We build edge banding machines. Each trimming station needs an electrically driven spindle for its cutter, which is changed by hand.
It trims wood, plastic and aluminium edges. We need 1,500 a year.

1. Output: at least 450 W, continuous. Idle speed 12,000 rpm, which is the cutters' limit, and at least 10,500 rpm under full load. It must run in either direction.
2. Supply: our inverter gives three phases, up to 220 V, 200 Hz and 3 A. It does the braking and has a trip input for a winding sensor to DIN 44081. The cable ends in a size 3A plug, five poles and earth, which comes in from behind.
3. Cutters: 16 mm bore on an h6 seat 12 mm long, two opposite keyways for 5 mm keys, and a central M8 screw. A 21 mm spanner and a hexagon key must be enough to change one.
4. Cutting force: 150 N sideways at the cutter, and 100 N along the axis towards the motor.
5. Accuracy: run-out at the cutter seat 0.01 mm at most. Balance G2.5.
6. Slide: four M6 screws, 92.5 mm apart along the axis and 41 mm across it, enter 7 mm. The axis lies 41 mm off the slide's face, midway between the rows. The cutter's shoulder lies 75 mm ahead of the front screws.
7. Room: 95 mm wide, 280 mm long and 150 mm high, connector included. Mass 6 kg at most.
8. Surroundings: air up to 40 °C, wood dust and aluminium chips. IP54 with the plug latched. Outside surface 80 °C at most.
9. Upkeep: no greasing. Our workshop must be able to renew the bearings without touching the winding.
10. Cost: 350 euros to make, at most. The maker is a small-motor works with its own machine shop. The only aluminium it can pressure-cast is A380.

## Design

**What the cutter and the inverter ask**

Positions are in mm from the body's front face.

1. **Load cases.** I rate the motor at 550 W, to leave room above the 450 W asked. At the estimated 11,640 rpm under load that is 550 / 1,219 rad/s = 0.45 Nm. The worst torque is pull-out, estimated at 2.1 Nm. The 150 N side force acts at the middle of the keys, 68.7 ahead of the body. With the front bearings centred 7 ahead and the rear one 125.5 behind, the rear bearing carries 150 × 61.7 / 132.5 = 70 N and the front pair 220 N.

2. **One shaft for motor and cutter.** The spindle is 249 mm long. A separate motor with a coupling would add two bearings of about 9 mm and some 25 mm of coupling. That makes 292 mm, and 280 is allowed.

3. **Two poles.** At 200 Hz they give 12,000 rpm. Four poles would give 6,000 and need gearing.

**Getting heat out past the dust**

4. **Closed motor, air in four corner ducts.** Air drawn through the winding would bring aluminium chips with it. Outside fins fail on room: the axis is 41 mm off the slide and the stator bore's radius is 35, so 6 mm remains on that side. The corners of an 82 x 94 body are free, and each holds a duct of about 240 mm². The connector's lever swings to 50 mm above the body, so 150 mm of height allows a body of nearly 100.

5. **Extruded body, 6063-T6.** One die makes the bore and the ducts together, which serves the cost aim. Cast ducts would need draft: 1° over 137 mm takes 2.4 mm from each wall of a duct 15.5 wide. A steel body would add about 2 kg and break the 6 kg limit.

6. **Fan on the shaft's tail.** Straight radial blades blow in either direction. Fan and cover are moulded in PA6-GF30, which at 1,500 a year costs less than machining blades. The fan sits on an aluminium bush, because plastic would creep under the clamping screw. Two flats drive the bush, so the screw carries no torque.

**Holding the cutter true**

7. **Front bearings.** Two 7006 angular contact bearings stand back to back with a light preload, so the shaft has no play in either direction. Their M30 nut passes over the 25 mm land that carries the dust ring; the nut of the next smaller size would not. They are bought sealed and greased for life.

8. **Steel nose.** An aluminium nose would save about 0.6 kg. Warmed by 50 K, though, its 55 mm seat would grow 55 × 11e-6 × 50 = 0.03 mm more than the bearing rings, and the seat's whole tolerance is 0.013. C45 grows with the rings.

9. **Retainer.** A steel ring with six M3 screws clamps the outer rings. The 100 N push towards the motor goes through it, 17 N a screw.

10. **Sliding rear bearing.** A 6002, rated at about 5.6 kN, is enough for 70 N and is cheap. Its outer ring slides as the shaft warms, and a 50 N wave spring keeps it loaded. It runs in a steel sleeve, so that it does not wear the aluminium shield. At 32 mm outside it passes through the 38 mm stator bore, so the whole rotor comes out forwards.

11. **Shaft, 42CrMo4.** The highest bending stress is at the front of the 18 mm rotor seat: 70 N × 92.5 mm / 573 mm³ = 11 MPa. Three times that, for the step and the press fit, is 33 MPa, against a fatigue strength of about 400. Stiffness and bearing sizes set the diameters, not strength. Pull-out torque puts 2.1 Nm / 8 mm = 262 N on the two keys, about 26 MPa on their flanks.

12. **Dust ring.** A flinger turns in the nose with 0.15 mm of radial gap and 0.3 axial. A rubbing seal at this speed would heat and wear. The fan's bush forms a second labyrinth in the rear shield.

**Power in a 70 mm bore**

13. **Stator.** The core is 60 long with 18 slots of 36 conductors, which gives 108 turns a phase. At 2.5 A the 0.75 mm wire carries 5.7 A/mm². With an estimated 0.57 T in the gap, the yoke sees 0.57 × 19 / 7.56 = 1.4 T.

14. **Copper cage.** Fourteen 3 mm bars are brazed to two rings. A380 has about 3.7 times the resistivity of copper. Cast into the same 3.3 mm slots, the cage would have 3.7 × (3 / 3.3)² = 3.1 times the resistance. Slip would rise from an estimated 3% to about 9%, and with it the heat in a rotor that no cooling air reaches.

15. **Shrunk stator.** The core is 0.07 to 0.12 mm larger than the bore. Aluminium grows faster, so the loosest fit lets go at 20 + 0.071 / (70 × 11e-6) = 112 °C. An M5 set screw in a notch of the core backs it up. The yoke behind the notch is only 6 mm deep and sees about 1.8 T.

16. **Connector and earth.** A bought size 3A housing with a lever stands at the rear of the body's top. Anodising insulates, so the earth lug sits on a pad cut bare afterwards.

**How each piece is made**

- Body: extrude, saw, bore, drill and tap, anodise. The bore needs machining stock.
- Nose: turn, mill the ears, grind, chrome. Bearing seat and spigot are cut in one chucking.
- Shaft: turn, mill, nitride the tool end, grind. It needs reliefs beside the ground seats.
- Flinger, retainer, sleeve, rear shield, fan bush, end rings: turn. The shield's ears are milled, the bush's flats broached.
- Cores: stamp from 0.35 mm sheet. At 171 sheets a core, the tools pay.
- Rotor bars: saw, with mitred ends that lie flat on the rings.
- Slot liners, wedges and phase separators: die-cut aramid paper.
- Winding: wind, insert, varnish.
- Fan and cover: injection-mould, with draft and even walls.
- Bought: bearings, nuts, circlip, O-ring, wave spring, keys, thermistor, connector, lead bush, screws and washers.

**Order of assembly**

1. Line and wind the stator, fit separators and thermistor, lace the leads, varnish.
2. Heat the body to 160 °C and drop the stator in against the bore's step. When cold, fit the set screw and lead bush.
3. Braze the cage, shrink the rotor core on the shaft and grind it on the shaft's centres. Balance with flinger and circlip on, mark these two and take them off. Fit the keys.
4. Fit the retainer, front bearings and nut, then the rear bearing and nut.
5. Fit the nose and the retainer's screws, then O-ring, flinger and circlip on their marks.
6. Slide the rotor into the stator and screw the nose down.
7. Fit the earth and the connector.
8. Fit the rear shield with sleeve and spring, then fan and cover.

**Check against the brief**

1. Output: 550 W rated, to be tested. Continuous running is missed in air above about 34 °C, where the thermistor can stop the loaded motor (see 8). Idle speed 12,000 rpm: met. Loaded speed: estimated 11,640 rpm, to be tested. Either direction: met.
2. Supply: estimated 2.5 A, to be tested. Plug and sensor: met.
3. Cutter seat: length missed, as an undercut and the tip's chamfer take 2 of the seat's 12 mm; the buyer must be asked whether 10 will do. Two-tool change: met only while the cutter slides freely. Only 1 mm of steel lies between each keyway and the M8 thread, so both are kept out of the nitriding, and a safe screw torque must be calculated. Nothing ejects a stuck cutter: the shaft needs an ejector, or the cutters jacking threads.
4. Cutting force: met by calculation. The shaft sees 33 MPa with its notch, against about 400. The front bearings, rated at about 14 kN each, share 220 N sideways and 100 N along. Each front slide screw sees (150 × 172.2 + 100 × 41) / 92.5 / 2 = 162 N, against about 5 kN of clamping at 6 Nm.
5. Run-out and balance: to be tested on every spindle. The circlip is lopsided, so it must go back on its mark after service. Nuts and fan go on after balancing; their share of the 2 µm that G2.5 allows is not yet known and must be calculated.
6. Slide: sizes met, firm seating not yet. The shrunk stator swells the mounting pads by an estimated 0.03 to 0.05 mm between the screws, on which the body could rock. The pads need a relief there, which isn't in the model yet. The M6 threads are only 8.5 deep, because the bore lies behind them.
7. Room: met at 82 x 249 x 129 mm, and 144 high while the lever swings, but without the plug. It has 280 - 223.5 = 56.5 mm behind the housing, to be compared with its drawing. Mass: met at 5.35 kg.
8. IP54: to be tested; it depends on a latched plug. Surface: estimated 72 °C, to be tested. The body is an estimated 19 K cooler than the winding. A 130 °C thermistor would let it reach 111 °C, which can burn whoever changes the cutter and almost spends the loosest stator fit. The thermistor is therefore a 90 °C one. Such thermistors scatter by 5 K either way, so it trips at 95 °C at the latest, with the body near 95 - 19 = 76 °C. In 40 °C air, though, the loaded winding reaches about 72 + 19 = 91 °C, and a thermistor that trips at 85 °C stops the motor. To prevent this, the body must stay below 85 - 19 = 66 °C, 26 K above the air instead of 32. The ducts and fan that give enough air for this have still to be worked out, and the model doesn't have them. A heat run, also with clogged ducts, must show that the body keeps within 80 °C and that 450 W in 40 °C air does not trip the thermistor. The ducts need blowing out weekly.
9. Upkeep: met. The bearings are greased for life and come out with the rotor.
10. Cost: not costed; parts and hours must be added up against the 350 euros before release. The extruded body, moulded fan and cover, plain rear bearing and catalogue connector serve it.

design.py (build123d, millimetres) builds the pieces and their assembly, and ends with product, the parts list, where each made piece names the folder of its shop programs. Its other words: bodies: what moves as one, the first standing still; joins: how the copies of a body hold; joints: a tree, each at 0 in the pose drawn; after: joints that move first; holds_by: the pair that keeps a setting, or hand, or load; flexible: thin and springy; stops: copies that meet at the end of a range; order: each copy with the way it comes from, and how far; show: about six seconds of the product at work; stands: false if it is held, hung or bolted down; mounted: what a wall, door or bench holds; part_of: the larger machine; in_place: wound, tied or threaded where it sits; yearly: how many are made in a year; spec: the ratings, loads, sizes and flows of such a product; harnesses: wires and cables with their ends, holds and runs, cut to length; tolerances: datums, sizes and fits that matter, by piece. Part 1 of 2:

FILE: design.py
"""Fan-cooled electrospindle with manual tool change: 0.55 kW, 220 V star, 200 Hz, two poles, 12,000 rpm idle."""
import math

from build123d import *

# Pieces are drawn about the spindle's axis: z runs back from the body's front face, y is up.

EDGE, LEAD_IN, M3_CLEAR, M4_CLEAR = 0.5, 0.8, 3.4, 4.5  # chamfers; clearance holes to ISO 273

# Body
WIDTH, HEIGHT, LENGTH = 82, 94, 137
TOP = HEIGHT / 2
CHANNEL_W, CHANNEL_DEEP = 33, 0.8
DUCT_IN, DUCT_OUT, DUCT_LOW, DUCT_HIGH, DUCT_SLOPE = 23, 38.5, 27, 44.2, 6
RIB_X, RIB_W = 33.5, 1.6
MOUNT_Y, MOUNT_Z = 20.5, (11, 103.5)  # M6, cut with a bottoming tap: the machine's screws go 7 in, at 6 Nm
BOLT_GRID = (30, 82)  # M4, at both ends
MOUNT_DEEP, FRONT_DEEP, REAR_DEEP, FOOT_DEEP = 8.5, 14, 10, 8  # threads
BORE, REAR_BORE = 70, 68  # H7; the stator stops on the step
LEAD_HOLE, LEAD_X, LEAD_Z = 10, -3.5, 116
EARTH_X, EARTH_Z, EARTH_Y, EARTH_PAD = 5.5, 128, TOP - 0.3, 9  # M4, on a pad that is cut bare after anodising
TOOTHED_T, LUG_T, LOCK_WASHER_T = 0.5, 0.8, 0.9
LUG_Y = EARTH_Y + TOOTHED_T

# Nose and flinger
NOSE_D, NOSE_Z, NOSE_CHAMFER, NOSE_BLEND = 76.5, -40, 1.2, 0.8
FLANGE_D, FLANGE_T, FLANGE_EDGE, EAR_W, EAR_SPAN, EAR_R = 80, 8, 0.3, 39, 93, 3
HEAD_BORE, HEAD_DEEP = 8, 4.2
SPIGOT_L, SPIGOT_PLAY = 6, 0.04  # the body's registers close by about 0.02 when the stator is shrunk in
FLINGER_D, FLINGER_FLAT, FLINGER_Z = 46, 39, -41
FLINGER_HUB, FLINGER_STEP, FLINGER_END = 34, -37, -33.5
SEAL_GAP, END_GAP, LIP_T = 0.15, 0.3, 3  # labyrinth
LIP_Z = FLINGER_STEP + END_GAP
NUT_ROOM = 49
ORING_D, CORD, ORING_Z = 22, 1.5, -37.5  # seals and drives the flinger, which slides off by hand
ORING_GROOVE = (22.6, ORING_Z - 1, 2)  # diameter, start, width: 20% squeeze

# Bearings, ISO 15
FRONT_D, FRONT_OD, FRONT_B = 30, 55, 13  # 7006, the smallest whose nut passes the circlip's land
REAR_D, REAR_OD, REAR_B = 15, 32, 9  # 6002
FRONT_Z, REAR_Z = SPIGOT_L - 2 * FRONT_B, 121
REAR_END = REAR_Z + REAR_B
FRONT_CORNER, REAR_CORNER = 1, 0.3
RETAINER_D, RETAINER_T, RETAINER_PILOT, RETAINER_RELIEF = 69, 6, 2.5, 1  # its pilot enters the bearings' seat
NOSE_END = SPIGOT_L + RETAINER_PILOT - 0.6  # the retainer still clamps the narrowest pair (0/-0.5)
RETAINER_PCD, RETAINER_SCREWS, RETAINER_DEEP = 62.5, 6, 8  # M3
WAVE_HIGH = 1.6  # 3.0 free, 50 N as fitted
SPRING_SEAT = REAR_END + WAVE_HIGH
SLEEVE_D, SLEEVE_Z, SLEEVE_END = 38, REAR_Z - 1, SPRING_SEAT + 2
HUB_D, HUB_END, REAR_ROOM = 46, LENGTH - 4, 26  # the hub's wall is even all along the bearing
SHIELD_D, SHIELD_EAR, SHIELD_SPAN, SHIELD_END = 73, 40, 89, LENGTH + FLANGE_T
K5, SLIP, PRESS, SHRINK = 0.005, 0.02, 0.03, 0.08  # fits on the diameter
P4_BORE, JS4 = FRONT_D - 0.002, 0.003  # the middle of its tolerance, on a seat of js4
SLIDE = 0.038  # the sleeve's bore loses 0.02 of this when it is shrunk in, and ends as about G7

# Shaft
TIP_Z, SEAT_D, SHOULDER_Z, COLLAR_D, LAND_Z, LAND_D = -76, 16, -64, 23.5, -50, 25  # tool seat 16 h6
KEY_B, KEY_L, KEY_Z, KEY_DEEP = 5, 8, -68.7, 3  # section and depth to DIN 6885 A
KEYWAY_B, KEYWAY_R = KEY_B - 0.015, 0.2  # N9
FLATS, FLATS_L = 21, 10.5  # spanner 21, ISO 691; they run up to the land
TIP_CENTRE, MOUTH_D, MOUTH_DEEP = 10, 8.4, 2.8  # a centre of 60 degrees, ahead of the thread's counterbore
SEAT_RELIEF = (15.5, SHOULDER_Z - 1.5, 1.5)  # an undercut, so that the cutter lies on the shoulder
TOOL_DEEP = 20  # M8
GROOVE, CIRCLIP_T = (23.9, FLINGER_Z - 1.3, 1.3), 1.2  # diameter, start, width: DIN 471, 25 x 1.2
THREAD_EDGE, SHOULDER_R, STOP_R, TAIL_CENTRE = 1, 0.5, 2, 6
THRUST_D, THRUST_END, STOP_D, ROTOR_BORE, NECK_D = 36, 12, 24, 18, 17.5
FRONT_RELIEF, REAR_RELIEF = (27.7, FRONT_Z - 2.5, 3), (13.4, REAR_END - 0.5, 2)  # diameter, start, width
TAIL_D, TAIL_Z, TAIL_FLATS, FAN_Z, TAIL_END, TAIL_DEEP = 10, 139, 8.5, 147, 159, 11  # M5

# Motor
WATTS, VOLTS, AMPS, HERTZ, CONDUCTORS, WIRE_D = 550, 220, 2.5, 200, 36, 0.75  # conductors in a slot
CORE_Z, CORE_L, STATOR_BORE, AIR_GAP = 33, 60, 38, 0.3
CORE_END, ROTOR_D = CORE_Z + CORE_L, STATOR_BORE - 2 * AIR_GAP
STATOR_D = BORE + 0.12  # H7/u6: the aluminium still grips it when the thermistor trips
SLOTS, SLOT_IN, SLOT_OUT, SLOT_MOUTH, SLOT_R, TOOTH = 18, 20, 27.5, 2, 0.8, 2.8
NOTCH_W, NOTCH_R, SET_Z = 8, 33.5, CORE_Z + CORE_L / 2  # an M5 set screw keys the stator, set by eye within 2.5 degrees
LINER_T, CUFF, WEDGE_HIGH = 0.25, 2, 3.5  # the wedge's legs lap the liner's, for 3 of creepage
LINER_EDGE = SLOT_IN + SLOT_R * (1 - math.sin(math.pi / SLOTS))
TURNS_ID, TURNS_OD, TURNS_L = 40.4, 63, 13  # end turns
TURNS_END = CORE_END + CUFF + TURNS_L
SEPARATOR_D, SEPARATOR_L = (47.5, 55.5), 12.5  # paper between the three phases' tiers
TIER_R, TIER = 26, 4  # the middle tier, and the step to the others
SENSOR_D, SENSOR_L, SENSOR_AT = 3, 9, (-TIER_R, 0)
BARS, BAR_D, BAR_SLOT, BAR_PCD, BAR_OUT = 14, 3, 3.3, 32.8, 3
SKEW = 360 / SLOTS  # one stator slot
BAR_R = BAR_PCD / (1 + 1 / math.cos(math.radians(SKEW / 2)))  # a straight bar binds in its skewed slot at the ends and the middle
BAR_LEAN = math.degrees(math.atan(2 * BAR_R * math.tan(math.radians(SKEW / 2)) / CORE_L))
RING_ID, RING_PILOT, RING_OD, RING_L = 25, 29.9, 37, 3.5
RIM_ID, RIM_L = 31, 3  # the rotor is balanced by milling these rims

# Fan and cover
FAN_D, FAN_HUB, FAN_HUB_L, FAN_T, BLADES, BLADE_T, BLADE_GAP = 62, 19, 10, 2, 9, 1.6, 1.2
BLADE_D, EYE_D, HUB_BLEND, ROOT_R = FAN_D - 2, FAN_HUB + 2, 1, BLADE_T / 2  # blades, hub and disc meet in round corners
BUSH_NECK, BUSH_DISC, BUSH_D, BUSH_END = 16, 28, 14, TAIL_END + 0.5  # clamped on the shaft's shoulder
BUSH_SEAT, BUSH_FLATS, BUSH_EDGE, FAN_WASHER_T = FAN_Z + 0.5, TAIL_FLATS + 0.1, 0.3, 2
DISC_Z, FLOAT = 142.5, 1  # the rear labyrinth leaves the shaft room to float
COVER_L, DOME_R, RECESS_DRAFT, DRAFT = 36, 175, 3, 1
COVER_T, POST_Y, POST_FLOOR = 2, 39.5, 3
GRILLE_R, GRILLE_W, SPOKE_W = (8, 14, 20), 3.8, 3

# Connector, size 3A: insert 21 x 21, two M3 screws 30 apart
SOCKET_W, SOCKET_H, SOCKET_Z, SOCKET_END = 24.4, 25, 107, 147.5
FOOT_W, FOOT_L, FOOT_T, FOOT_HOLES, FOOT_R = 25.5, 29, 2.2, 30, 5
GASKET_T, GASKET_SET = 1, 0.8
FOOT_Z, FOOT_TOP = 121, TOP + GASKET_SET + FOOT_T
SOCKET_Y = FOOT_TOP + SOCKET_H / 2
INSERT_W, INSERT_Z, INSERT_END = 21, 134, 154.5
INSERT_ROOM = INSERT_W + 0.3  # the insert slides in freely, and its screw holds it
PIN_PITCH, LOCK_Y, LOCK_Z = 5, SOCKET_Y - 7.5, 137.5  # contacts and the insert's screw
PIVOT_Z, PIVOT_D, LEVER_W, LEVER_T = 141.5, 4, 30.5, 1

UP = (Align.CENTER, Align.CENTER, Align.MIN)
CUT, FLIP = Mode.SUBTRACT, Rot(X=180)
ROOF = Plane((0, TOP, 0), x_dir=(0, 0, 1), z_dir=(0, 1, 0))  # the body's top, with z and x as its axes
BOLTS = [(p.position.X, p.position.Y) for p in GridLocations(*BOLT_GRID, 2, 2)]
FOOT_SCREWS = [Pos(side * FOOT_HOLES / 2, FOOT_TOP, FOOT_Z) * Rot(X=-90) for side in (1, -1)]
INSERT_SCREW = Pos(SOCKET_W / 2, LOCK_Y, LOCK_Z) * Rot(Y=90)
SET_SCREW = Pos(0, -NOTCH_R - 10, SET_Z) * Rot(X=90)
MOUNT_HOLES = [(z, y) for z in MOUNT_Z for y in (MOUNT_Y, -MOUNT_Y)]
POSTS = [(0, POST_Y), (0, -POST_Y)]
RETAINER_HOLES = [(p.position.X, p.position.Y) for p in PolarLocations(RETAINER_PCD / 2, RETAINER_SCREWS)]
BAR_PLACES = [Pos(Z=CORE_L / 2) * place * Rot(X=-BAR_LEAN) for place in PolarLocations(BAR_R, BARS, SKEW / 2)]
CORE_FACES = [Pos(Z=CORE_Z) * FLIP, Pos(Z=CORE_END)]


def steps(z, *rows, mode=Mode.ADD):
    """A stepped round from z on: each row is a diameter and where it ends."""
    for d, end in rows:
        with Locations((0, 0, z)):
            Cylinder(d / 2, end - z, align=UP, mode=mode)
        z = end


def rims(piece, *places):
    """The round edges about the axis at each (diameter, z)."""
    return [e for e in piece.edges().filter_by(GeomType.CIRCLE) for d, z in places
            if abs(2 * e.radius - d) < 0.1 and (e.arc_center - Vector(0, 0, z)).length < 0.1]


def eared(d, ear, span):
    """A round flange with an ear above and below, which leaves the ducts open."""
    tangent = math.atan2(span, ear) - math.acos(d / math.hypot(ear, span))
    x, y = d / 2 * math.cos(tangent), d / 2 * math.sin(tangent)
    with BuildSketch() as flange:
        with BuildLine():
            Polyline((x, y), (ear / 2, span / 2), (-ear / 2, span / 2), (-x, y))
            mirror(about=Plane.XZ)
            for side in (1, -1):
                ThreePointArc((side * x, y), (side * d / 2, 0), (side * x, -y))
        make_face()
        corners = flange.vertices().group_by(Axis.Y)
        fillet(corners[0] + corners[-1], EAR_R)
    return flange.sketch


def outline(inset=0, back=0):
    """The outside of the body, or of the cover so far back of it."""
    draft, recess = (back * math.tan(math.radians(a)) for a in (DRAFT, RECESS_DRAFT))
    with BuildSketch() as section:
        RectangleRounded(WIDTH - 2 * (inset + draft), HEIGHT - 2 * (inset + draft), 1)
        with PolarLocations(WIDTH / 2 - CHANNEL_DEEP - inset - recess, 2):
            Rectangle(10, CHANNEL_W + 2 * (inset + draft), align=(Align.MIN, Align.CENTER), mode=CUT)
    return section.sketch


def body_section(bore):
    with BuildSketch() as duct:
        Polygon((DUCT_IN + DUCT_SLOPE, DUCT_LOW), (DUCT_OUT, DUCT_LOW), (DUCT_OUT, DUCT_HIGH), (DUCT_IN, DUCT_HIGH),
                (DUCT_IN, DUCT_LOW + DUCT_SLOPE), align=None)
        fillet(duct.vertices(), 2)
        with Locations((RIB_X, DUCT_LOW)):
            SlotOverall(2 * RIB_W, RIB_W, rotation=90, mode=CUT)
        mirror(about=Plane.YZ)
        mirror(about=Plane.XZ)
    with BuildSketch() as section:
        add(outline())
        add(duct.sketch, mode=CUT)
        Circle(bore / 2, mode=CUT)
    return section.sketch


def make_body():
    with BuildPart() as body:
        extrude(body_section(REAR_BORE), LENGTH)
        steps(0, (BORE, CORE_END), mode=CUT)
        chamfer(rims(body, (BORE, 0), (REAR_BORE, LENGTH)), LEAD_IN)
        for end, deep in ((Plane.XY.reverse(), FRONT_DEEP), (Plane.XY.offset(LENGTH), REAR_DEEP)):
            with Locations(end), Locations(*BOLTS):
                Hole(2, deep)
        with Locations(Plane.XZ.offset(TOP)), Locations((0, SET_Z)):
            Hole(2.5, TOP / 2)
        with Locations(Plane.ZY.offset(WIDTH / 2)), Locations(*MOUNT_HOLES):
            Hole(3, MOUNT_DEEP)
        with Locations(ROOF):
            with Locations((FOOT_Z, FOOT_HOLES / 2), (FOOT_Z, -FOOT_HOLES / 2)):
                Hole(1.5, FOOT_DEEP)
            with Locations((LEAD_Z, LEAD_X)):
                CounterSinkHole(LEAD_HOLE / 2, LEAD_HOLE / 2 + 0.5, TOP / 2, 90)
            with Locations((EARTH_Z, EARTH_X)):
                CounterBoreHole(2, EARTH_PAD / 2, TOP - EARTH_Y, TOP / 2)
    return body.part


def make_nose():  # steel, so that the ground seat grows with the bearings' rings
    with BuildPart() as nose:
        steps(NOSE_Z, (NOSE_D, 0), (BORE - SPIGOT_PLAY, NOSE_END))
        extrude(eared(FLANGE_D, EAR_W, EAR_SPAN), FLANGE_T, dir=(0, 0, -1))
        chamfer(nose.faces().filter_by(Plane.XY).sort_by(Axis.Z)[1].outer_wire().edges(), FLANGE_EDGE)
        steps(NOSE_Z, (FLINGER_D + 2 * SEAL_GAP, LIP_Z), (FLINGER_HUB + 2 * SEAL_GAP, LIP_Z + LIP_T),
              (NUT_ROOM, FRONT_Z), (FRONT_OD, NOSE_END), mode=CUT)
        chamfer(rims(nose, (NOSE_D, NOSE_Z)), NOSE_CHAMFER)
        fillet(rims(nose, (NOSE_D, -FLANGE_T)), NOSE_BLEND)
        chamfer(rims(nose, (BORE, NOSE_END), (FRONT_OD, NOSE_END)), EDGE)
        with Locations(Plane.XY.reverse().offset(FLANGE_T)), Locations(*BOLTS):
            CounterBoreHole(M4_CLEAR / 2, HEAD_BORE / 2, HEAD_DEEP, FLANGE_T)
        with Locations((0, 0, NOSE_END)), Locations(*RETAINER_HOLES):
            Hole(1.5, RETAINER_DEEP)
    return nose.part


def make_shaft():
    with BuildPart() as shaft:
        steps(TIP_Z, (SEAT_D, SHOULDER_Z), (COLLAR_D, LAND_Z), (LAND_D, FLINGER_END), (FRONT_D, SPIGOT_L),
              (THRUST_D, THRUST_END), (STOP_D, CORE_Z), (ROTOR_BORE + PRESS, CORE_END),
              (NECK_D, REAR_Z), (REAR_D + K5, REAR_END), (REAR_D, TAIL_Z), (TAIL_D, TAIL_END))
        for d, z, width in (SEAT_RELIEF, GROOVE, ORING_GROOVE, FRONT_RELIEF, REAR_RELIEF):
            with BuildSketch(Plane.XZ), Locations((d / 2, z)):
                Rectangle(3, width, align=Align.MIN)
            revolve(axis=Axis.Z, mode=CUT)
        chamfer(rims(shaft, (FRONT_D, FLINGER_END), (REAR_D, TAIL_Z)), THREAD_EDGE)
        chamfer(rims(shaft, (SEAT_D, TIP_Z), (COLLAR_D, SHOULDER_Z), (LAND_D, LAND_Z), (TAIL_D, TAIL_END)), EDGE)
        chamfer(rims(shaft, (ROTOR_BORE, CORE_END)), EDGE / 2)
        fillet(rims(shaft, (FRONT_D, SPIGOT_L)), SHOULDER_R)
        fillet(rims(shaft, (REAR_D, REAR_Z)), REAR_CORNER)
        fillet(rims(shaft, (STOP_D, THRUST_END)), STOP_R)
        for side in (1, -1):
            with BuildSketch(Plane((0, side * SEAT_D / 2, KEY_Z), x_dir=(0, 0, 1), z_dir=(0, side, 0))):
                SlotOverall(KEY_L, KEYWAY_B)
            extrude(amount=-KEY_DEEP, mode=CUT)
            fillet(shaft.edges(Select.LAST).group_by(Axis((0, 0, 0), (0, side, 0)))[0], KEYWAY_R)
        for across, z, length in ((FLATS, LAND_Z - FLATS_L, FLATS_L), (TAIL_FLATS, FAN_Z, TAIL_END - FAN_Z)):
            with Locations((0, 0, z)), PolarLocations(across / 2, 2, 90):
                Box(3, COLLAR_D, length, align=(Align.MIN, Align.CENTER, Align.MIN), mode=CUT)
        steps(TIP_Z, (MOUTH_D, TIP_Z + MOUTH_DEEP), mode=CUT)
        with Locations(Pos(Z=TIP_Z) * FLIP):
            CounterSinkHole(4, TIP_CENTRE / 2, TOOL_DEEP, 60)
        with Locations((0, 0, TAIL_END)):
            CounterSinkHole(2.5, TAIL_CENTRE / 2, TAIL_DEEP, 60)
    return shaft.part


def make_flinger():
    bore = LAND_D + SLIP
    with BuildPart() as flinger:
        with BuildSketch(Plane.XZ):
            Polygon((bore / 2, FLINGER_Z), (FLINGER_FLAT / 2, FLINGER_Z), (FLINGER_D / 2, NOSE_Z),
                    (FLINGER_D / 2, FLINGER_STEP), (FLINGER_HUB / 2, FLINGER_STEP), (FLINGER_HUB / 2, FLINGER_END),
                    (bore / 2, FLINGER_END), align=None)
        revolve(axis=Axis.Z)
        chamfer(rims(flinger, (LAND_D, FLINGER_END)), EDGE)
    return flinger.part


def make_retainer():
    with BuildPart() as retainer:
        steps(0, (FRONT_OD - SPIGOT_PLAY, RETAINER_PILOT), (RETAINER_D, RETAINER_T))
        steps(0, (NUT_ROOM, RETAINER_RELIEF), (THRUST_D + 2 * END_GAP, RETAINER_T), mode=CUT)
        with Locations(*RETAINER_HOLES):
            Hole(M3_CLEAR / 2)
    return retainer.part


def make_shield():
    with BuildPart() as shield:
        steps(SLEEVE_Z, (HUB_D, HUB_END), (REAR_BORE - SPIGOT_PLAY, LENGTH))
        extrude(Pos(Z=LENGTH) * eared(SHIELD_D, SHIELD_EAR, SHIELD_SPAN), FLANGE_T, dir=(0, 0, 1))
        steps(SLEEVE_Z, (SLEEVE_D, SLEEVE_END), (REAR_ROOM + 1, TAIL_Z), (BUSH_NECK + 2 * SEAL_GAP, DISC_Z - FLOAT),
              (BUSH_DISC + 2 * SEAL_GAP, SHIELD_END), mode=CUT)
        chamfer(rims(shield, (HUB_D, SLEEVE_Z), (SLEEVE_D, SLEEVE_Z), (REAR_BORE, HUB_END)), EDGE)
        with Locations(*BOLTS):
            Hole(M4_CLEAR / 2, SHIELD_END)
        with Locations(*POSTS):
            Hole(2, SHIELD_END)
    return shield.part


def make_sleeve():  # the steel seat in which the rear bearing slides
    with BuildPart() as sleeve:
        steps(SLEEVE_Z, (SLEEVE_D + SHRINK, SLEEVE_END))
        steps(SLEEVE_Z, (REAR_OD + SLIDE, SPRING_SEAT), (REAR_ROOM, SLEEVE_END), mode=CUT)
        chamfer(rims(sleeve, (SLEEVE_D, SLEEVE_END), (REAR_OD, SLEEVE_Z)), EDGE)
    return sleeve.part


def slot(inset=0, mouth=0):
    """A stator slot on the x axis, between teeth of even width, inset from its walls and from its mouth."""
    half = math.pi / SLOTS
    side = [(x, x * math.tan(half) - (TOOTH / 2 + inset) / math.cos(half)) for x in (SLOT_OUT - inset, SLOT_IN + mouth)]
    with BuildSketch() as room:
        Polygon(*side, *[(x, -y) for x, y in side[::-1]], align=None)
        fillet(room.vertices(), SLOT_R - inset)
    return room.sketch


def make_stator_core(stock=0):
    with BuildPart() as core:
        with BuildSketch():
            Circle((STATOR_D + stock) / 2)
            Circle((STATOR_BORE - stock) / 2, mode=CUT)
            with PolarLocations(0, SLOTS):
                add(slot(), mode=CUT)
            with PolarLocations(SLOT_IN, SLOTS):
                Rectangle(4, SLOT_MOUTH, mode=CUT)
            with Locations((0, -NOTCH_R)):  # behind a tooth
                Rectangle(NOTCH_W, 4, align=(Align.CENTER, Align.MAX), mode=CUT)
        extrude(amount=CORE_L)
    return core.part


def make_slot_liner():
    with BuildPart() as liner:
        with BuildSketch(Plane.XY.offset(-CUFF)):
            add(slot())
            add(slot(LINER_T), mode=CUT)
            Rectangle(2 * LINER_EDGE, BORE, mode=CUT)
        extrude(amount=CORE_L + 2 * CUFF)
    return liner.part


def wedge_section():
    with BuildSketch() as section:
        add(slot(LINER_T))
        add(slot(2 * LINER_T, LINER_T), mode=CUT)
        Rectangle(2 * (SLOT_IN + WEDGE_HIGH), BORE, mode=Mode.INTERSECT)
    return section.sketch


def make_slot_wedge():  # a paper channel that shuts the slot's mouth
    with BuildPart() as wedge:
        extrude(Pos(Z=-CUFF) * wedge_section(), CORE_L + 2 * CUFF, dir=(0, 0, 1))
    return wedge.part


def make_separator(d):  # from the core's face; its lap is left out
    start = CUFF + TURNS_L - SEPARATOR_L
    with BuildPart() as band:
        steps(start, (d + 2 * LINER_T, CUFF + TURNS_L))
        steps(start, (d, CUFF + TURNS_L), mode=CUT)
    return band.part


def make_winding():  # three phases in star, their end turns in three tiers, laced and varnished
    with BuildPart() as winding:
        with BuildSketch(Plane.XZ), Locations(((TURNS_ID + TURNS_OD) / 4, CORE_L / 2)):
            with GridLocations(0, CORE_L + 2 * CUFF + TURNS_L, 1, 2):
                turns = Rectangle((TURNS_OD - TURNS_ID) / 2, TURNS_L)
            corners = turns.vertices().group_by(Axis.Y)
            fillet(corners[0] + corners[-1], 3)
        revolve(axis=Axis.Z)
        with BuildSketch(Plane.XY.offset(-CUFF)), PolarLocations(0, SLOTS):
            add(slot(LINER_T) - wedge_section())
        extrude(amount=CORE_L + 2 * CUFF)
        with Locations(FLIP, Pos(Z=CORE_L)):
            add([make_separator(d) for d in SEPARATOR_D], mode=CUT)
        with Locations((*SENSOR_AT, TURNS_END - CORE_Z)):
            Hole(SENSOR_D / 2 + 0.05, SENSOR_L)
    return winding.part


def rotor_slot():
    with BuildSketch() as hole, Locations((BAR_PCD / 2, 0)):
        Circle(BAR_SLOT / 2)
    return Solid.extrude_linear_with_rotation(hole.face(), (0, 0, 0), (0, 0, CORE_L), SKEW)


def make_rotor_core(stock=0):
    with BuildPart() as core:
        steps(0, (ROTOR_D + stock, CORE_L))
        steps(0, (ROTOR_BORE - stock, CORE_L), mode=CUT)
        with PolarLocations(0, BARS):
            add(rotor_slot(), mode=CUT)
    return core.part


def make_rotor_bar():  # mitred to lie flat on the end rings
    with BuildPart() as bar:
        Cylinder(BAR_D / 2, 2 * CORE_L)
        Box(ROTOR_D, ROTOR_D, CORE_L + 2 * BAR_OUT, rotation=(BAR_LEAN, 0, 0), mode=Mode.INTERSECT)
    return bar.part


def make_end_ring():  # its pilot lies on the core, inside the bars
    back = BAR_OUT + RING_L
    with BuildPart() as ring:
        steps(0, (RING_PILOT, BAR_OUT), (RING_OD, back + RIM_L))
        steps(0, (RING_ID, back), (RIM_ID, back + RIM_L), mode=CUT)
    return ring.part


def bush_bore():
    with BuildSketch() as bore:
        Circle((TAIL_D + SLIP) / 2)
        Rectangle(BUSH_D, BUSH_FLATS, mode=Mode.INTERSECT)
    return bore.sketch


def make_fan_bush():  # knurled where the fan is moulded on; neck and disc form the rear labyrinth
    with BuildPart() as bush:
        steps(TAIL_Z, (BUSH_NECK, DISC_Z), (BUSH_DISC, FAN_Z), (BUSH_D, BUSH_END))
        steps(TAIL_Z, (TAIL_D + SLIP, BUSH_SEAT), mode=CUT)
        chamfer(rims(bush, (TAIL_D, TAIL_Z)), BUSH_EDGE)
        extrude(Pos(Z=BUSH_SEAT) * bush_bore(), BUSH_END - BUSH_SEAT, mode=CUT)
    return bush.part


def make_fan():  # radial blades, which blow in either direction of turning; the cover's dome is their shroud
    high = LENGTH + COVER_L - FAN_Z
    with BuildPart() as fan:
        for d, length in ((FAN_D, FAN_T), (FAN_HUB, high)):
            with BuildSketch():
                Circle(d / 2)
            extrude(amount=length, taper=DRAFT)
        with BuildSketch(Plane.XY.offset(FAN_T)), PolarLocations(BLADE_D / 2, BLADES):
            Rectangle((BLADE_D - BUSH_D) / 2, BLADE_T, align=(Align.MAX, Align.CENTER))
        extrude(amount=high - FAN_T, taper=DRAFT / 2)
        fillet([e for e in fan.edges().filter_by_position(Axis.Z, FAN_T + 1, high - 1) if e.is_interior], HUB_BLEND)
        fillet(fan.faces().filter_by(Plane.XY).sort_by(Axis.Z)[1].inner_wires().edges(), ROOT_R)
        add(Pos(Z=LENGTH - FAN_Z) * dome(COVER_T + BLADE_GAP), mode=Mode.INTERSECT)
        with Locations((0, 0, FAN_HUB_L)):  # the eye, under the grille
            Cone(EYE_D / 2, EYE_D / 2 + high, high, align=UP, mode=CUT)
        fillet(rims(fan, (EYE_D, FAN_HUB_L)), HUB_BLEND)
        Hole(BUSH_D / 2)
    return fan.part


def dome(inset):
    with BuildPart() as cap:
        with BuildSketch(Plane.XZ):
            with Locations((0, COVER_L - DOME_R)):
                Circle(DOME_R - inset)
            Rectangle(WIDTH, DOME_R, align=Align.MIN, mode=Mode.INTERSECT)
        revolve(axis=Axis.Z)
    return cap.part


def cover_form(inset):
    """The outside of the cover with its two screw wells or, inset by the wall, the room inside it."""
    with BuildPart() as form:
        loft([outline(inset), Pos(Z=COVER_L + 1) * outline(inset, COVER_L + 1)], ruled=True)
        add(dome(inset), mode=Mode.INTERSECT)
        fillet([e for e in form.edges() if e.bounding_box().min.Z > FLANGE_T and e.bounding_box().max.Z < COVER_L - inset - 1], 0.7)
        with BuildSketch(Plane.XY.offset(FLANGE_T if inset else FLANGE_T + POST_FLOOR)), Locations(*POSTS):
            Circle(HEAD_BORE / 2 + inset)
        extrude(amount=COVER_L, taper=-DRAFT, mode=CUT)
        if inset:  # a web ties each well to the wall
            with BuildSketch(Plane.XY.offset(FLANGE_T)), GridLocations(0, HEIGHT - 2 * inset, 1, 2):
                Rectangle(6, 4)
            extrude(amount=COVER_L, taper=-DRAFT, mode=CUT)
    return form.part


def make_cover():
    with BuildPart() as cover:
        add(cover_form(0))
        add(cover_form(COVER_T), mode=CUT)
        with Locations(*POSTS):
            Hole(M4_CLEAR / 2)
        lean = 8 * math.tan(math.radians(DRAFT))
        with BuildPart(mode=CUT):  # the grille
            with BuildSketch(Plane.XZ), Locations(*[(r, COVER_L) for r in GRILLE_R]):
                Polygon((GRILLE_W / 2, 0), (-GRILLE_W / 2, 0), (lean - GRILLE_W / 2, -8), (GRILLE_W / 2 - lean, -8), align=None)
            revolve(axis=Axis.Z)
            for plane in (Plane.XZ, Plane.YZ):
                with BuildSketch(plane), Locations((0, COVER_L)):
                    Trapezoid(SPOKE_W, 20, 90 - DRAFT)
                extrude(amount=WIDTH / 2, both=True, mode=CUT)
    return cover.part


# Bought parts

def foot():
    """The connector's foot and gasket, on the body's top."""
    with BuildSketch() as plate:
        with Locations((FOOT_Z, 0)):
            tip = FOOT_HOLES / 2 + FOOT_R + 1
            Polygon((FOOT_L / 2, -FOOT_W / 2), (FOOT_L / 2, FOOT_W / 2), (0, tip), (-FOOT_L / 2, FOOT_W / 2),
                    (-FOOT_L / 2, -FOOT_W / 2), (0, -tip), align=None)
            fillet(plate.vertices().group_by(Axis.X)[1], FOOT_R)
            Rectangle(FOOT_L - 5, INSERT_ROOM, mode=CUT)
            with GridLocations(0, FOOT_HOLES, 1, 2):
                Circle(M3_CLEAR / 2, mode=CUT)
    return plate.sketch


def make_gasket():
    with BuildPart() as gasket:
        extrude(ROOF * foot(), GASKET_T)
    return gasket.part


def make_housing():
    with BuildPart() as housing:
        with Locations((0, SOCKET_Y, SOCKET_Z)):
            Box(SOCKET_W, SOCKET_H, SOCKET_END - SOCKET_Z, align=UP)
        chamfer(housing.edges().group_by(Axis.Z)[0].sort_by(Axis.Y)[-1], 2.5)
        fillet([e for e in housing.edges() if e.center().Y > FOOT_TOP + 1 and e.center().Z < SOCKET_END - 1], 1)
        extrude(ROOF.offset(GASKET_SET) * foot(), FOOT_T)
        with Locations(Pos(0, SOCKET_Y, PIVOT_Z) * Rot(Y=90)):  # the lever's bosses
            Cylinder(5, LEVER_W - 2 * LEVER_T)
            Cylinder(PIVOT_D / 2, LEVER_W, mode=CUT)
        with Locations((0, SOCKET_Y, SOCKET_Z + 2)):
            Box(INSERT_ROOM, INSERT_ROOM, LENGTH, align=UP, mode=CUT)
        with Locations((0, TOP, FOOT_Z)):
            Box(INSERT_ROOM, SOCKET_H, FOOT_L - 5, mode=CUT)
        with Locations(*FOOT_SCREWS, INSERT_SCREW):
            Cone(1.5, 2.75, 1.25, align=(Align.CENTER, Align.CENTER, Align.MAX), mode=CUT)
            Cylinder(M3_CLEAR / 2, 6, mode=CUT)
    return housing.part


def make_pivot():
    with BuildPart() as pivot:
        steps(INSERT_W / 2 + 0.2, (PIVOT_D + PRESS, LEVER_W / 2), (6, LEVER_W / 2 + 0.8), (5, LEVER_W / 2 + 3))
        chamfer(pivot.edges().sort_by(Axis.Z)[-1], EDGE)
    return pivot.part


def make_lever():
    """About its pivot: two hooked cheeks, a bridge and a thumb tab."""
    high, front, back = 14, 13.5, 22.5
    with BuildPart() as lever:
        with BuildSketch(Plane.ZY) as cheek:
            Polygon((-3.5, -4), (6, -4), (6.5, 2), (15, 2), (17.5, -7.5), (20.5, -7.5), (back, -3), (back, high),
                    (0, high), (-3.5, 2), align=None)
            fillet(cheek.vertices().sort_by_distance((0, high, 0))[0], 7)
            fillet(cheek.vertices().filter_by_position(Axis.Y, -8, 3), 1.2)
            Circle(PIVOT_D / 2, mode=CUT)
        extrude(amount=LEVER_W / 2, both=True)
        with BuildSketch(Plane.ZY):
            Rectangle(60, 60)
            with Locations((front, high - LEVER_T)):
                Rectangle(back - front, LEVER_T, align=Align.MIN, mode=CUT)
        extrude(amount=LEVER_W / 2 - LEVER_T, both=True, mode=CUT)
        with BuildSketch(Plane.ZY):
            with BuildLine():
                middle = high - LEVER_T / 2
                FilletPolyline((back - 2, middle), (back + 1.5, middle), (back + 4, high + 5.3), (back + 6, high + 5.3), radius=1.5)
                offset(amount=LEVER_T / 2)
            make_face()
        extrude(amount=6, both=True)
    return lever.part


def make_earth_contact():  # the insert's leading pin, in one with the block that takes the housing's screw
    with BuildPart() as contact:
        with Locations((INSERT_W / 2, LOCK_Y + 1.5, INSERT_Z)):
            Box(7, 7, 7, align=(Align.MAX, Align.CENTER, Align.MIN))
        with Locations((PIN_PITCH, SOCKET_Y - PIN_PITCH)):
            steps(INSERT_Z, (2.5, INSERT_END))
        with Locations(INSERT_SCREW):
            Hole(1.5, 9)
    return contact.part


def make_insert():
    with BuildPart() as insert:
        with BuildSketch(Plane.XY.offset(INSERT_Z)), Locations((0, SOCKET_Y)):
            RectangleRounded(INSERT_W, INSERT_W, 1)
        extrude(amount=INSERT_END - INSERT_Z)
        with BuildSketch(Plane.XY.offset(INSERT_END)), Locations((0, SOCKET_Y)):  # shroud, key and pins
            RectangleRounded(INSERT_W - 3, INSERT_W - 3, 1)
            with GridLocations(PIN_PITCH, 2 * PIN_PITCH, 3, 2):
                Circle(1.25, mode=CUT)
            with Locations((INSERT_W / 2 - 1.5, 0)):
                Rectangle(3, 2, mode=CUT)
        extrude(amount=-9, mode=CUT)
        with Locations((0, SOCKET_Y, INSERT_END)), GridLocations(PIN_PITCH, 2 * PIN_PITCH, 3, 2):
            Hole(1.5, 1.5)
        add(make_earth_contact(), mode=CUT)
        with Locations(INSERT_SCREW):
            Hole(1.5, 9)
    return insert.part


def make_lead_bush():  # lines the lead hole past both its edges
    bore, length = LEAD_HOLE - 2, 15
    with BuildPart() as bush:
        steps(-length, (LEAD_HOLE, 0), (LEAD_HOLE + 3, 1))
        Hole(bore / 2)
        fillet(rims(bush, (bore, -length), (bore, 1)), 0.7)
    return bush.part


def make_outer_ring(bore, outside, width, corner, ball, low):
    """low: how low the front shoulder is cut, which an angular contact ring has relieved."""
    mean = (bore + outside) / 4
    with BuildPart() as ring:
        steps(0, (outside, width))
        chamfer(ring.edges().filter_by(GeomType.CIRCLE), corner)
        steps(0, (2 * mean + 0.5 * ball, width / 2), (2 * mean + low * ball, width), mode=CUT)
        with Locations((0, 0, width / 2)):
            Torus(mean, 0.52 * ball, mode=CUT)
        with BuildSketch(Plane.XZ), Locations((mean - 0.25 * ball, width / 2)), GridLocations(0, width - 1.4, 1, 2):  # the seals
            Rectangle(0.75 * ball, 0.7, align=(Align.MIN, Align.CENTER))
        revolve(axis=Axis.Z)
    return ring.part


def make_inner_ring(bore, outside, width, corner, ball, balls):
    mean = (bore + outside) / 4
    with BuildPart() as ring:
        with BuildSketch(Plane.XZ):
            with Locations((bore / 2, 0)):
                Rectangle(mean - 0.3 * ball - bore / 2, width, align=Align.MIN)
            with Locations((mean, width / 2)):  # the cage
                Rectangle(0.24 * ball, 1.3 * ball)
        revolve(axis=Axis.Z)
        chamfer(rims(ring, (bore, 0), (bore, width)), corner)
        with Locations((0, 0, width / 2)), PolarLocations(mean, balls):
            Sphere(ball / 2)
    return ring.part


def make_lock_nut(thread, outside, face, width, notch, grub):
    with BuildPart() as nut:
        steps(0, (outside, width))
        chamfer(rims(nut, (outside, 0)), (outside - face) / 2)
        Hole(thread / 2)
        with PolarLocations(outside / 2, 3, 60):
            Box(4, notch, 3 * width, mode=CUT)
        with Locations((0, 0, 0.58 * width)), PolarLocations(outside / 2, 3):  # locking screws, a little sunk
            Cylinder(grub / 2, 2, rotation=(0, 90, 0), mode=CUT)
    return nut.part


def make_wave_spring():
    thick = 0.4
    wave, turns = (WAVE_HIGH - thick) / 2, [math.radians(a) for a in range(0, 360, 10)]
    edges = [Edge.make_spline([(d / 2 * math.cos(a), d / 2 * math.sin(a), wave + wave * math.cos(3 * a)) for a in turns],
                              periodic=True) for d in (26.4, 31.6)]
    with BuildPart() as spring:
        extrude(Face.make_surface_from_curves(*edges), thick, dir=(0, 0, 1))
    return spring.part


def make_circlip():
    inner = GROOVE[0] / 2
    with BuildPart() as ring:
        with BuildSketch() as flat:
            with Locations((0, -0.6)):
                Circle(inner + 2.4)
            Rectangle(12.2, 20, align=(Align.CENTER, Align.MIN))
            Circle(inner + 4.4, mode=Mode.INTERSECT)
            Circle(inner, mode=CUT)
            Rectangle(4.2, 20, align=(Align.CENTER, Align.MIN), mode=CUT)
            fillet(flat.vertices(), 0.4)
            with Locations((-4.1, 13.8), (4.1, 13.8)):
                Circle(1, mode=CUT)
        extrude(amount=CIRCLIP_T)
    return ring.part


def make_key():
    with BuildPart() as key:
        with BuildSketch(Plane.ZX.offset(SEAT_D / 2 - KEY_DEEP)):
            SlotOverall(KEY_L, KEY_B)
        extrude(amount=KEY_B)
        chamfer(key.edges().filter_by(Plane.ZX), 0.3)
    return key.part


def make_washer(bore, outside, thick):
    with BuildPart() as washer:
        steps(0, (outside, thick))
        Hole(bore / 2)
    return washer.part


def make_toothed_washer():  # pressed flat
    with BuildPart() as washer:
        add(make_washer(4.3, 8, TOOTHED_T))
        with PolarLocations(4, 8):
            Box(2, 1, 2, mode=CUT)
    return washer.part


def make_cap_screw(d, length):
    head, key = {3: (5.5, 2.5), 4: (7, 3), 5: (8.5, 4)}[d]
    with BuildPart() as screw:
        steps(-length, (d, 0), (head, d))
        chamfer(rims(screw, (d, -length), (head, d)), d / 10)
        with BuildSketch(Plane.XY.offset(d)):
            RegularPolygon(key / 2, 6, major_radius=False)
        extrude(amount=-0.55 * d, mode=CUT)
    return screw.part


def make_set_screw():
    with BuildPart() as screw:
        steps(-10, (5, 0))
        chamfer(rims(screw, (5, -10)), 0.6)
        with BuildSketch():
            RegularPolygon(1.25, 6, major_radius=False)
        extrude(amount=-3.9, mode=CUT)
    return screw.part


def make_sunk_screw():
    with BuildPart() as screw:
        steps(-8, (3, 0))
        Cone(1.5, 2.75, 1.25, align=(Align.CENTER, Align.CENTER, Align.MAX))
        with BuildSketch():
            RegularPolygon(1.3, 6)
        extrude(amount=-1, mode=CUT)
    return screw.part


SPINDLE = Plane((0, 0, TOP), x_dir=(-1, 0, 0), z_dir=(0, 1, 0)).location


def at(x=0, y=0, z=0):
    return SPINDLE * Pos(x, y, z)


def point(x=0, y=0, z=0):
    return list(at(x, y, z).position)


def copies(name, count):
    return [f"{name}-{k + 1}" for k in range(count)]

if __name__ == "__main__":
    front_outer = make_outer_ring(FRONT_D, FRONT_OD, FRONT_B, FRONT_CORNER, 7.25, 0.94)
    front_inner = make_inner_ring(P4_BORE, FRONT_OD, FRONT_B, FRONT_CORNER, 7.25, 15)
    back_to_back = [at(z=FRONT_Z + FRONT_B) * FLIP, at(z=FRONT_Z + FRONT_B)]
    liner, key, pivot, sunk = make_slot_liner(), make_key(), make_pivot(), make_sunk_screw()
    wedge, bar, end_ring = make_slot_wedge(), make_rotor_bar(), make_end_ring()
    inner_separator, outer_separator = (make_separator(d) for d in SEPARATOR_D)
    m3x10, m4x10, m4x16 = make_cap_screw(3, 10), make_cap_screw(4, 10), make_cap_screw(4, 16)
    assembly = Compound(children=[
        at() * make_body(),  # Body-1
        at() * make_nose(),  # Nose-1
        at() * make_shaft(),  # Shaft-1
        at() * make_flinger(),  # Flinger-1
        at(z=ORING_Z) * Torus((ORING_D + CORD) / 2, CORD / 2),  # Flinger O-ring-1
        at(z=SPIGOT_L) * make_retainer(),  # Retainer-1
        at() * make_shield(),  # Rear shield-1
        at() * make_sleeve(),  # Bearing sleeve-1
        at(z=CORE_Z) * make_stator_core(),  # Stator core-1
        *[at(z=CORE_Z) * place * liner for place in PolarLocations(0, SLOTS)],  # Slot liner
        at(z=CORE_Z) * make_winding(),  # Winding-1
        *[at(z=CORE_Z) * place * wedge for place in PolarLocations(0, SLOTS)],  # Slot wedge
        *[SPINDLE * face * inner_separator for face in CORE_FACES],  # Inner phase separator
        *[SPINDLE * face * outer_separator for face in CORE_FACES],  # Outer phase separator
        at(*SENSOR_AT, TURNS_END - SENSOR_L / 2) * Cylinder(SENSOR_D / 2, SENSOR_L),  # Thermistor-1
        at(z=CORE_Z) * make_rotor_core(),  # Rotor core-1
        *[at(z=CORE_Z) * place * bar for place in BAR_PLACES],  # Rotor bar
        *[SPINDLE * face * end_ring for face in CORE_FACES],  # End ring
        at() * make_fan_bush(),  # Fan bush-1
        at(z=FAN_Z) * make_fan(),  # Fan-1
        at(z=LENGTH) * make_cover(),  # Fan cover-1
        *[place * front_outer for place in back_to_back],  # Front bearing outer ring
        *[place * front_inner for place in back_to_back],  # Front bearing inner ring
        at(z=REAR_Z) * make_outer_ring(REAR_D, REAR_OD, REAR_B, REAR_CORNER, 4.8, 0.5),  # Rear bearing outer ring-1
        at(z=REAR_Z) * make_inner_ring(REAR_D, REAR_OD, REAR_B, REAR_CORNER, 4.8, 9),  # Rear bearing inner ring-1
        at(z=FRONT_Z) * FLIP * make_lock_nut(FRONT_D, 45, 40, 12, 5, 6),  # Front lock nut-1
        at(z=REAR_END) * make_lock_nut(REAR_D, 25, 21, 8, 3, 4),  # Rear lock nut-1
        at(z=REAR_END) * make_wave_spring(),  # Wave spring-1
        at(z=FLINGER_Z - CIRCLIP_T) * Rot(Z=-8) * make_circlip(),  # Circlip-1
        *[at(z=KEY_Z) * Rot(Z=angle) * key for angle in (0, 180)],  # Drive key
        *[at(*bolt, HEAD_DEEP - FLANGE_T) * FLIP * m4x16 for bolt in BOLTS],  # Nose screw
        *[at(*bolt, SHIELD_END) * m4x16 for bolt in BOLTS],  # Shield screw
        *[at(*hole, SPIGOT_L + RETAINER_T) * m3x10 for hole in RETAINER_HOLES],  # Retainer screw
        *[at(*post, SHIELD_END + POST_FLOOR) * m4x10 for post in POSTS],  # Cover screw
        at(z=BUSH_END) * make_washer(5.3, 15, FAN_WASHER_T),  # Fan washer-1
        at(z=BUSH_END + FAN_WASHER_T) * make_cap_screw(5, 12),  # Fan screw-1
        SPINDLE * SET_SCREW * make_set_screw(),  # Stator screw-1
        at(LEAD_X, TOP, LEAD_Z) * Rot(X=-90) * make_lead_bush(),  # Lead bush-1
        at(EARTH_X, EARTH_Y, EARTH_Z) * Rot(X=-90) * make_toothed_washer(),  # Toothed washer-1
        at(EARTH_X, LUG_Y + LUG_T, EARTH_Z) * Rot(X=-90) * make_washer(4.1, 7.6, LOCK_WASHER_T),  # Earth washer-1
        at(EARTH_X, LUG_Y + LUG_T + LOCK_WASHER_T, EARTH_Z) * Rot(X=-90) * m4x10,  # Earth screw-1
        at() * make_gasket(),  # Connector gasket-1
        at() * make_housing(),  # Connector housing-1
        at(0, SOCKET_Y, PIVOT_Z) * make_lever(),  # Latch lever-1
        *[at(0, SOCKET_Y, PIVOT_Z) * Rot(Y=angle) * pivot for angle in (90, -90)],  # Lever pivot
        at() * make_insert(),  # Contact insert-1
        at() * make_earth_contact(),  # Earth contact-1
        *[SPINDLE * place * sunk for place in (*FOOT_SCREWS, INSERT_SCREW)],  # Connector screw
    ])

FRONT, REAR, ABOVE, BELOW, LEFT = [0, -1, 0], [0, 1, 0], [0, 0, 1], [0, 0, -1], [-1, 0, 0]
LEVER_DOWN, LEVER_UP = -27, 94


def thread(d, pitch, start, end, male=False):
    return {"male": male, "d": d, "pitch": pitch, "from": start, "to": end}


def band(d, z, size):
    return {"at": [0, 0, z], "d": d, "size": size}


def put(names, way, travel):
    return {"put": names if isinstance(names, list) else [names], "from": way, "travel": travel}


def contacts(x, y, on="Contact insert-1"):
    return {"on": on, "by": "ferrule", "at": point(x, SOCKET_Y + y, INSERT_Z), "out": FRONT, "row": LEFT, "pitch": PIN_PITCH}


def laced(side, high):  # to the end turns with glass tape, before they are varnished
    reach = TIER_R / math.sqrt(2)
    return {"by": "tape", "on": "Winding-1", "at": point(side * reach, reach, TURNS_END + high), "along": [side, 0, 1]}


def bedded(x):  # in silicone, in the lead bush
    return {"by": "glue", "on": "Lead bush-1", "at": point(LEAD_X + x, TOP - 1, LEAD_Z), "along": ABOVE, "after": "Lead bush-1"}


FRONT_BEARING = {"bought": "angular contact bearing 7006 C-2RZ P4 DBL, 30 x 55 x 13, 15 deg, sealed and greased for life, "
                           "one of a pair matched back to back for a light preload of 57 N",
                 "material": "bearing steel 100Cr6", "finish": "ground steel"}
REAR_BEARING = {"bought": "deep groove ball bearing 6002-2RZ, 15 x 32 x 9, C3, greased for life", "material": "bearing steel 100Cr6", "finish": "ground steel"}
NUT = {"material": "alloy steel 42CrMo4", "finish": "blackened steel"}
CONNECTOR = "heavy-duty connector housing size 3A, angled bulkhead, with locking lever, IP65"
INSERT = "male connector insert size 3A, 5 + PE, 400 V 16 A, crimp contacts"
PAPER = {"material": "aramid paper", "finish": "#e8dfc0 plastic"}
SEPARATORS = [f"{tier} phase separator-{end}" for end in (1, 2) for tier in ("Inner", "Outer")]
LOCKED = [("Stator screw", 1, "Body-1"), ("Nose screw", 4, "Body-1"), ("Shield screw", 4, "Body-1"), ("Connector screw", 2, "Body-1"),
          ("Retainer screw", RETAINER_SCREWS, "Nose-1"), ("Cover screw", 2, "Rear shield-1"), ("Fan screw", 1, "Shaft-1")]

product = {
    "name": "Electrospindle with manual tool change",
    "yearly": 1500,
    "part_of": "edge banding machine",
    "stands": False,
    "mounted": ["Body-1"],
    "pieces": {
        "Body": {"folder": "body", "material": "aluminium 6063-T6", "finish": "anodised aluminium"},
        "Nose": {"folder": "nose", "material": "steel C45", "finish": "chrome"},
        "Shaft": {"folder": "shaft", "material": "alloy steel 42CrMo4", "finish": "ground steel"},
        "Flinger": {"folder": "flinger", "material": "free-cutting steel 11SMnPb30", "finish": "blackened steel"},
        "Retainer": {"folder": "retainer", "material": "free-cutting steel 11SMnPb30", "finish": "blackened steel"},
        "Rear shield": {"folder": "shield", "material": "aluminium 6061-T6", "finish": "aluminium"},
        "Bearing sleeve": {"folder": "sleeve", "material": "alloy steel 42CrMo4", "finish": "bright steel"},
        "Stator core": {"folder": "stator_core", "material": "electrical steel M270-35A", "finish": "steel"},
        "Slot liner": {"folder": "slot_liner", **PAPER},
        "Slot wedge": {"folder": "slot_wedge", **PAPER},
        "Inner phase separator": {"folder": "inner_separator", **PAPER},
        "Outer phase separator": {"folder": "outer_separator", **PAPER},
        "Winding": {"folder": "winding", "material": "copper winding", "finish": "copper"},
        "Rotor core": {"folder": "rotor_core", "material": "electrical steel M270-35A", "finish": "steel"},
        "Rotor bar": {"folder": "rotor_bar", "material": "copper ETP", "finish": "copper"},
        "End ring": {"folder": "end_ring", "material": "copper ETP", "finish": "copper"},
        "Fan bush": {"folder": "fan_bush", "material": "aluminium 6061-T6", "finish": "aluminium"},
        "Fan": {"folder": "fan", "material": "PA6-GF30", "finish": "black plastic"},
        "Fan cover": {"folder": "cover", "material": "PA6-GF30", "finish": "#4b4d51 plastic"},
        "Thermistor": {"bought": "PTC thermistor 90 C, DIN 44081, with leads", "material": "cast epoxy", "finish": "blue plastic", "grams": 0.2},
        "Front bearing outer ring": {**FRONT_BEARING, "grams": 50},
        "Front bearing inner ring": {**FRONT_BEARING, "grams": 61},
        "Rear bearing outer ring": {**REAR_BEARING, "grams": 16},
        "Rear bearing inner ring": {**REAR_BEARING, "grams": 14},
        "Front lock nut": {"bought": "precision lock nut M30 x 1.5, 45 x 12, radial screws", **NUT, "grams": 78,
                           "threads": [thread(FRONT_D, 1.5, [0, 0, 0], [0, 0, 12])]},
        "Rear lock nut": {"bought": "precision lock nut M15 x 1, 25 x 8, radial screws", **NUT, "grams": 19,
                          "threads": [thread(REAR_D, 1, [0, 0, 0], [0, 0, 8])]},
        "Wave spring": {"bought": "wave spring washer for bearing 6201, 31.6 x 26.4 x 0.4, 50 N", "material": "spring steel",
                        "finish": "bright steel", "grams": 0.7, "flexible": True},
        "Circlip": {"bought": "shaft circlip DIN 471 25 x 1.2, groove 23.9 x 1.3", "material": "spring steel",
                    "finish": "blackened spring steel", "grams": 1.8},
        "Flinger O-ring": {"bought": "ORING 22x1.5", "material": "rubber NBR"},
        "Drive key": {"bought": "parallel key DIN6885 A 5 x 5 x 8, steel C45", "material": "steel C45", "finish": "bright steel",
                      "grams": 1.4},  # sold in this length, though the standard's range starts at 10
        "Nose screw": {"bought": "ISO4762 M4x16", "finish": "zinc steel"},
        "Shield screw": {"bought": "ISO4762 M4x16", "finish": "zinc steel"},
        "Retainer screw": {"bought": "ISO4762 M3x10"},
        "Cover screw": {"bought": "ISO4762 M4x10", "finish": "zinc steel"},
        "Fan washer": {"bought": "thick washer DIN 7349 M5, 15 x 2", "material": "mild steel S235", "finish": "zinc steel", "grams": 2.4},
        "Fan screw": {"bought": "ISO4762 M5x12"},
        "Stator screw": {"bought": "ISO4026 M5x10"},
        "Lead bush": {"bought": "insulating shoulder bush 10 x 8 x 15, flange 13 x 1, heat-stabilised nylon", "material": "PA6 V0",
                      "finish": "black plastic", "grams": 0.6},
        "Toothed washer": {"bought": "toothed lock washer M4, DIN 6797 A, 4.3 x 8 x 0.5", "material": "spring steel", "finish": "zinc steel",
                           "grams": 0.1},
        "Earth washer": {"bought": "spring lock washer M4, DIN 127 B, 4.1 x 7.6 x 0.9", "material": "spring steel", "finish": "zinc steel",
                         "grams": 0.2},  # pressed flat on the earth lug, its slit left out
        "Earth screw": {"bought": "ISO4762 M4x10", "finish": "zinc steel"},
        "Connector gasket": {"bought": "flange gasket for connector size 3A", "material": "rubber NBR", "finish": "#45484d rubber", "grams": 0.5},
        "Connector housing": {"bought": CONNECTOR, "material": "zinc", "finish": "#45484d paint", "grams": 50},
        "Latch lever": {"bought": CONNECTOR, "material": "spring steel", "finish": "blackened steel", "grams": 8},
        "Lever pivot": {"bought": CONNECTOR, "material": "cold-heading steel C10C", "finish": "bright steel", "grams": 1},
        "Contact insert": {"bought": INSERT, "material": "PC V0", "finish": "#38393b plastic", "grams": 11},
        "Earth contact": {"bought": INSERT, "material": "brass C360", "finish": "nickel", "grams": 3,
                          "threads": [thread(3, 0.5, [INSERT_W / 2, LOCK_Y, LOCK_Z], [INSERT_W / 2 - 7, LOCK_Y, LOCK_Z])]},
        "Connector screw": {"bought": "countersunk screw ISO 14581 M3 x 8", "material": "bolt steel 23MnB4", "finish": "blackened steel",
                            "grams": 0.5, "threads": [thread(3, 0.5, [0, 0, -1.25], [0, 0, -8], male=True)]},
    },
    "tolerances": {
        "Body": {"features": [band(BORE, CORE_Z, "H7"), band(REAR_BORE, HUB_END, "H7")]},
        "Stator core": {"features": [band(STATOR_D, CORE_L / 2, "h6")]},
        "Nose": {"features": [band(FRONT_OD, FRONT_Z + FRONT_B, "JS5")]},
        "Shaft": {"features": [band(SEAT_D, TIP_Z + 2, "h6"), band(FRONT_D, FRONT_Z + FRONT_B, [-JS4, JS4]),
                               band(REAR_D + K5, REAR_Z + REAR_B / 2, "js5")]},
        "Bearing sleeve": {"features": [band(REAR_OD + SLIDE, REAR_Z + REAR_B / 2, "JS6")]},
    },
    "bodies": {
        "frame": ["Body-1"],
        "rotor": ["Shaft-1", "Rotor core-1", *copies("Rotor bar", BARS), *copies("End ring", 2), "Flinger-1", "Flinger O-ring-1",
                  "Circlip-1", *copies("Drive key", 2), *copies("Front bearing inner ring", 2), "Rear bearing inner ring-1",
                  "Front lock nut-1", "Rear lock nut-1", "Fan bush-1", "Fan-1", "Fan washer-1", "Fan screw-1"],
        "lever": ["Latch lever-1"],
    },
    "joins": [
        ["Stator core-1", "Body-1", "press"],
        *[[name, "Stator core-1", "glue"] for name in copies("Slot liner", SLOTS)],  # impregnating varnish, as for the winding
        *[["Winding-1", name, "glue"] for name in (*copies("Slot liner", SLOTS), *copies("Slot wedge", SLOTS), *SEPARATORS, "Thermistor-1")],
        *[[name, ring, "braze"] for name in copies("Rotor bar", BARS) for ring in copies("End ring", 2)],
        ["Fan-1", "Fan bush-1", "overmould"],
        ["Lead bush-1", "Body-1", "glue"],  # with the silicone that beds the leads
        *[[name, "Shaft-1", "press"] for name in ("Rotor core-1", *copies("Drive key", 2),
                                                  *copies("Front bearing inner ring", 2), "Rear bearing inner ring-1")],
        ["Circlip-1", "Shaft-1", "snap"],  # opened with pliers
        ["Bearing sleeve-1", "Rear shield-1", "press"],
        *[[name, into, "glue"] for screw, count, into in LOCKED for name in copies(screw, count)],  # medium thread lock, which also seals
    ],
    "joints": [
        {"name": "spindle", "type": "hinge", "on": "frame", "moves": "rotor", "at": point(z=FRONT_Z + FRONT_B), "axis": FRONT},
        {"name": "latch", "type": "hinge", "on": "frame", "moves": "lever", "at": point(0, SOCKET_Y, PIVOT_Z), "axis": [1, 0, 0],
         "range": [LEVER_DOWN, LEVER_UP], "holds_by": ["Lever pivot-1", "Latch lever-1"]},
    ],
    "stops": [{"joint": "latch", "at": LEVER_UP, "between": ["Latch lever-1", "Connector housing-1"]},
              {"joint": "latch", "at": LEVER_DOWN, "between": ["Latch lever-1", "Fan cover-1"]}],  # with no plug in
    "order": [
        {"put": ["Body-1"]},
        {"group": "stator", "steps": [
            {"put": ["Stator core-1"]},
            put(copies("Slot liner", SLOTS), REAR, 70),
            put(copies("Slot wedge", SLOTS), REAR, 70),  # drawn in by the same stroke as the coils, behind them
            {"put": ["Winding-1"], "in_place": "wound"},
            put(SEPARATORS[:2], FRONT, 15),
            put(SEPARATORS[2:], REAR, 15),
            put("Thermistor-1", REAR, 15)]},
        put("@stator", FRONT, 120),  # the body at 160 C
        put("Stator screw-1", BELOW, 20),
        put("Lead bush-1", ABOVE, 20),
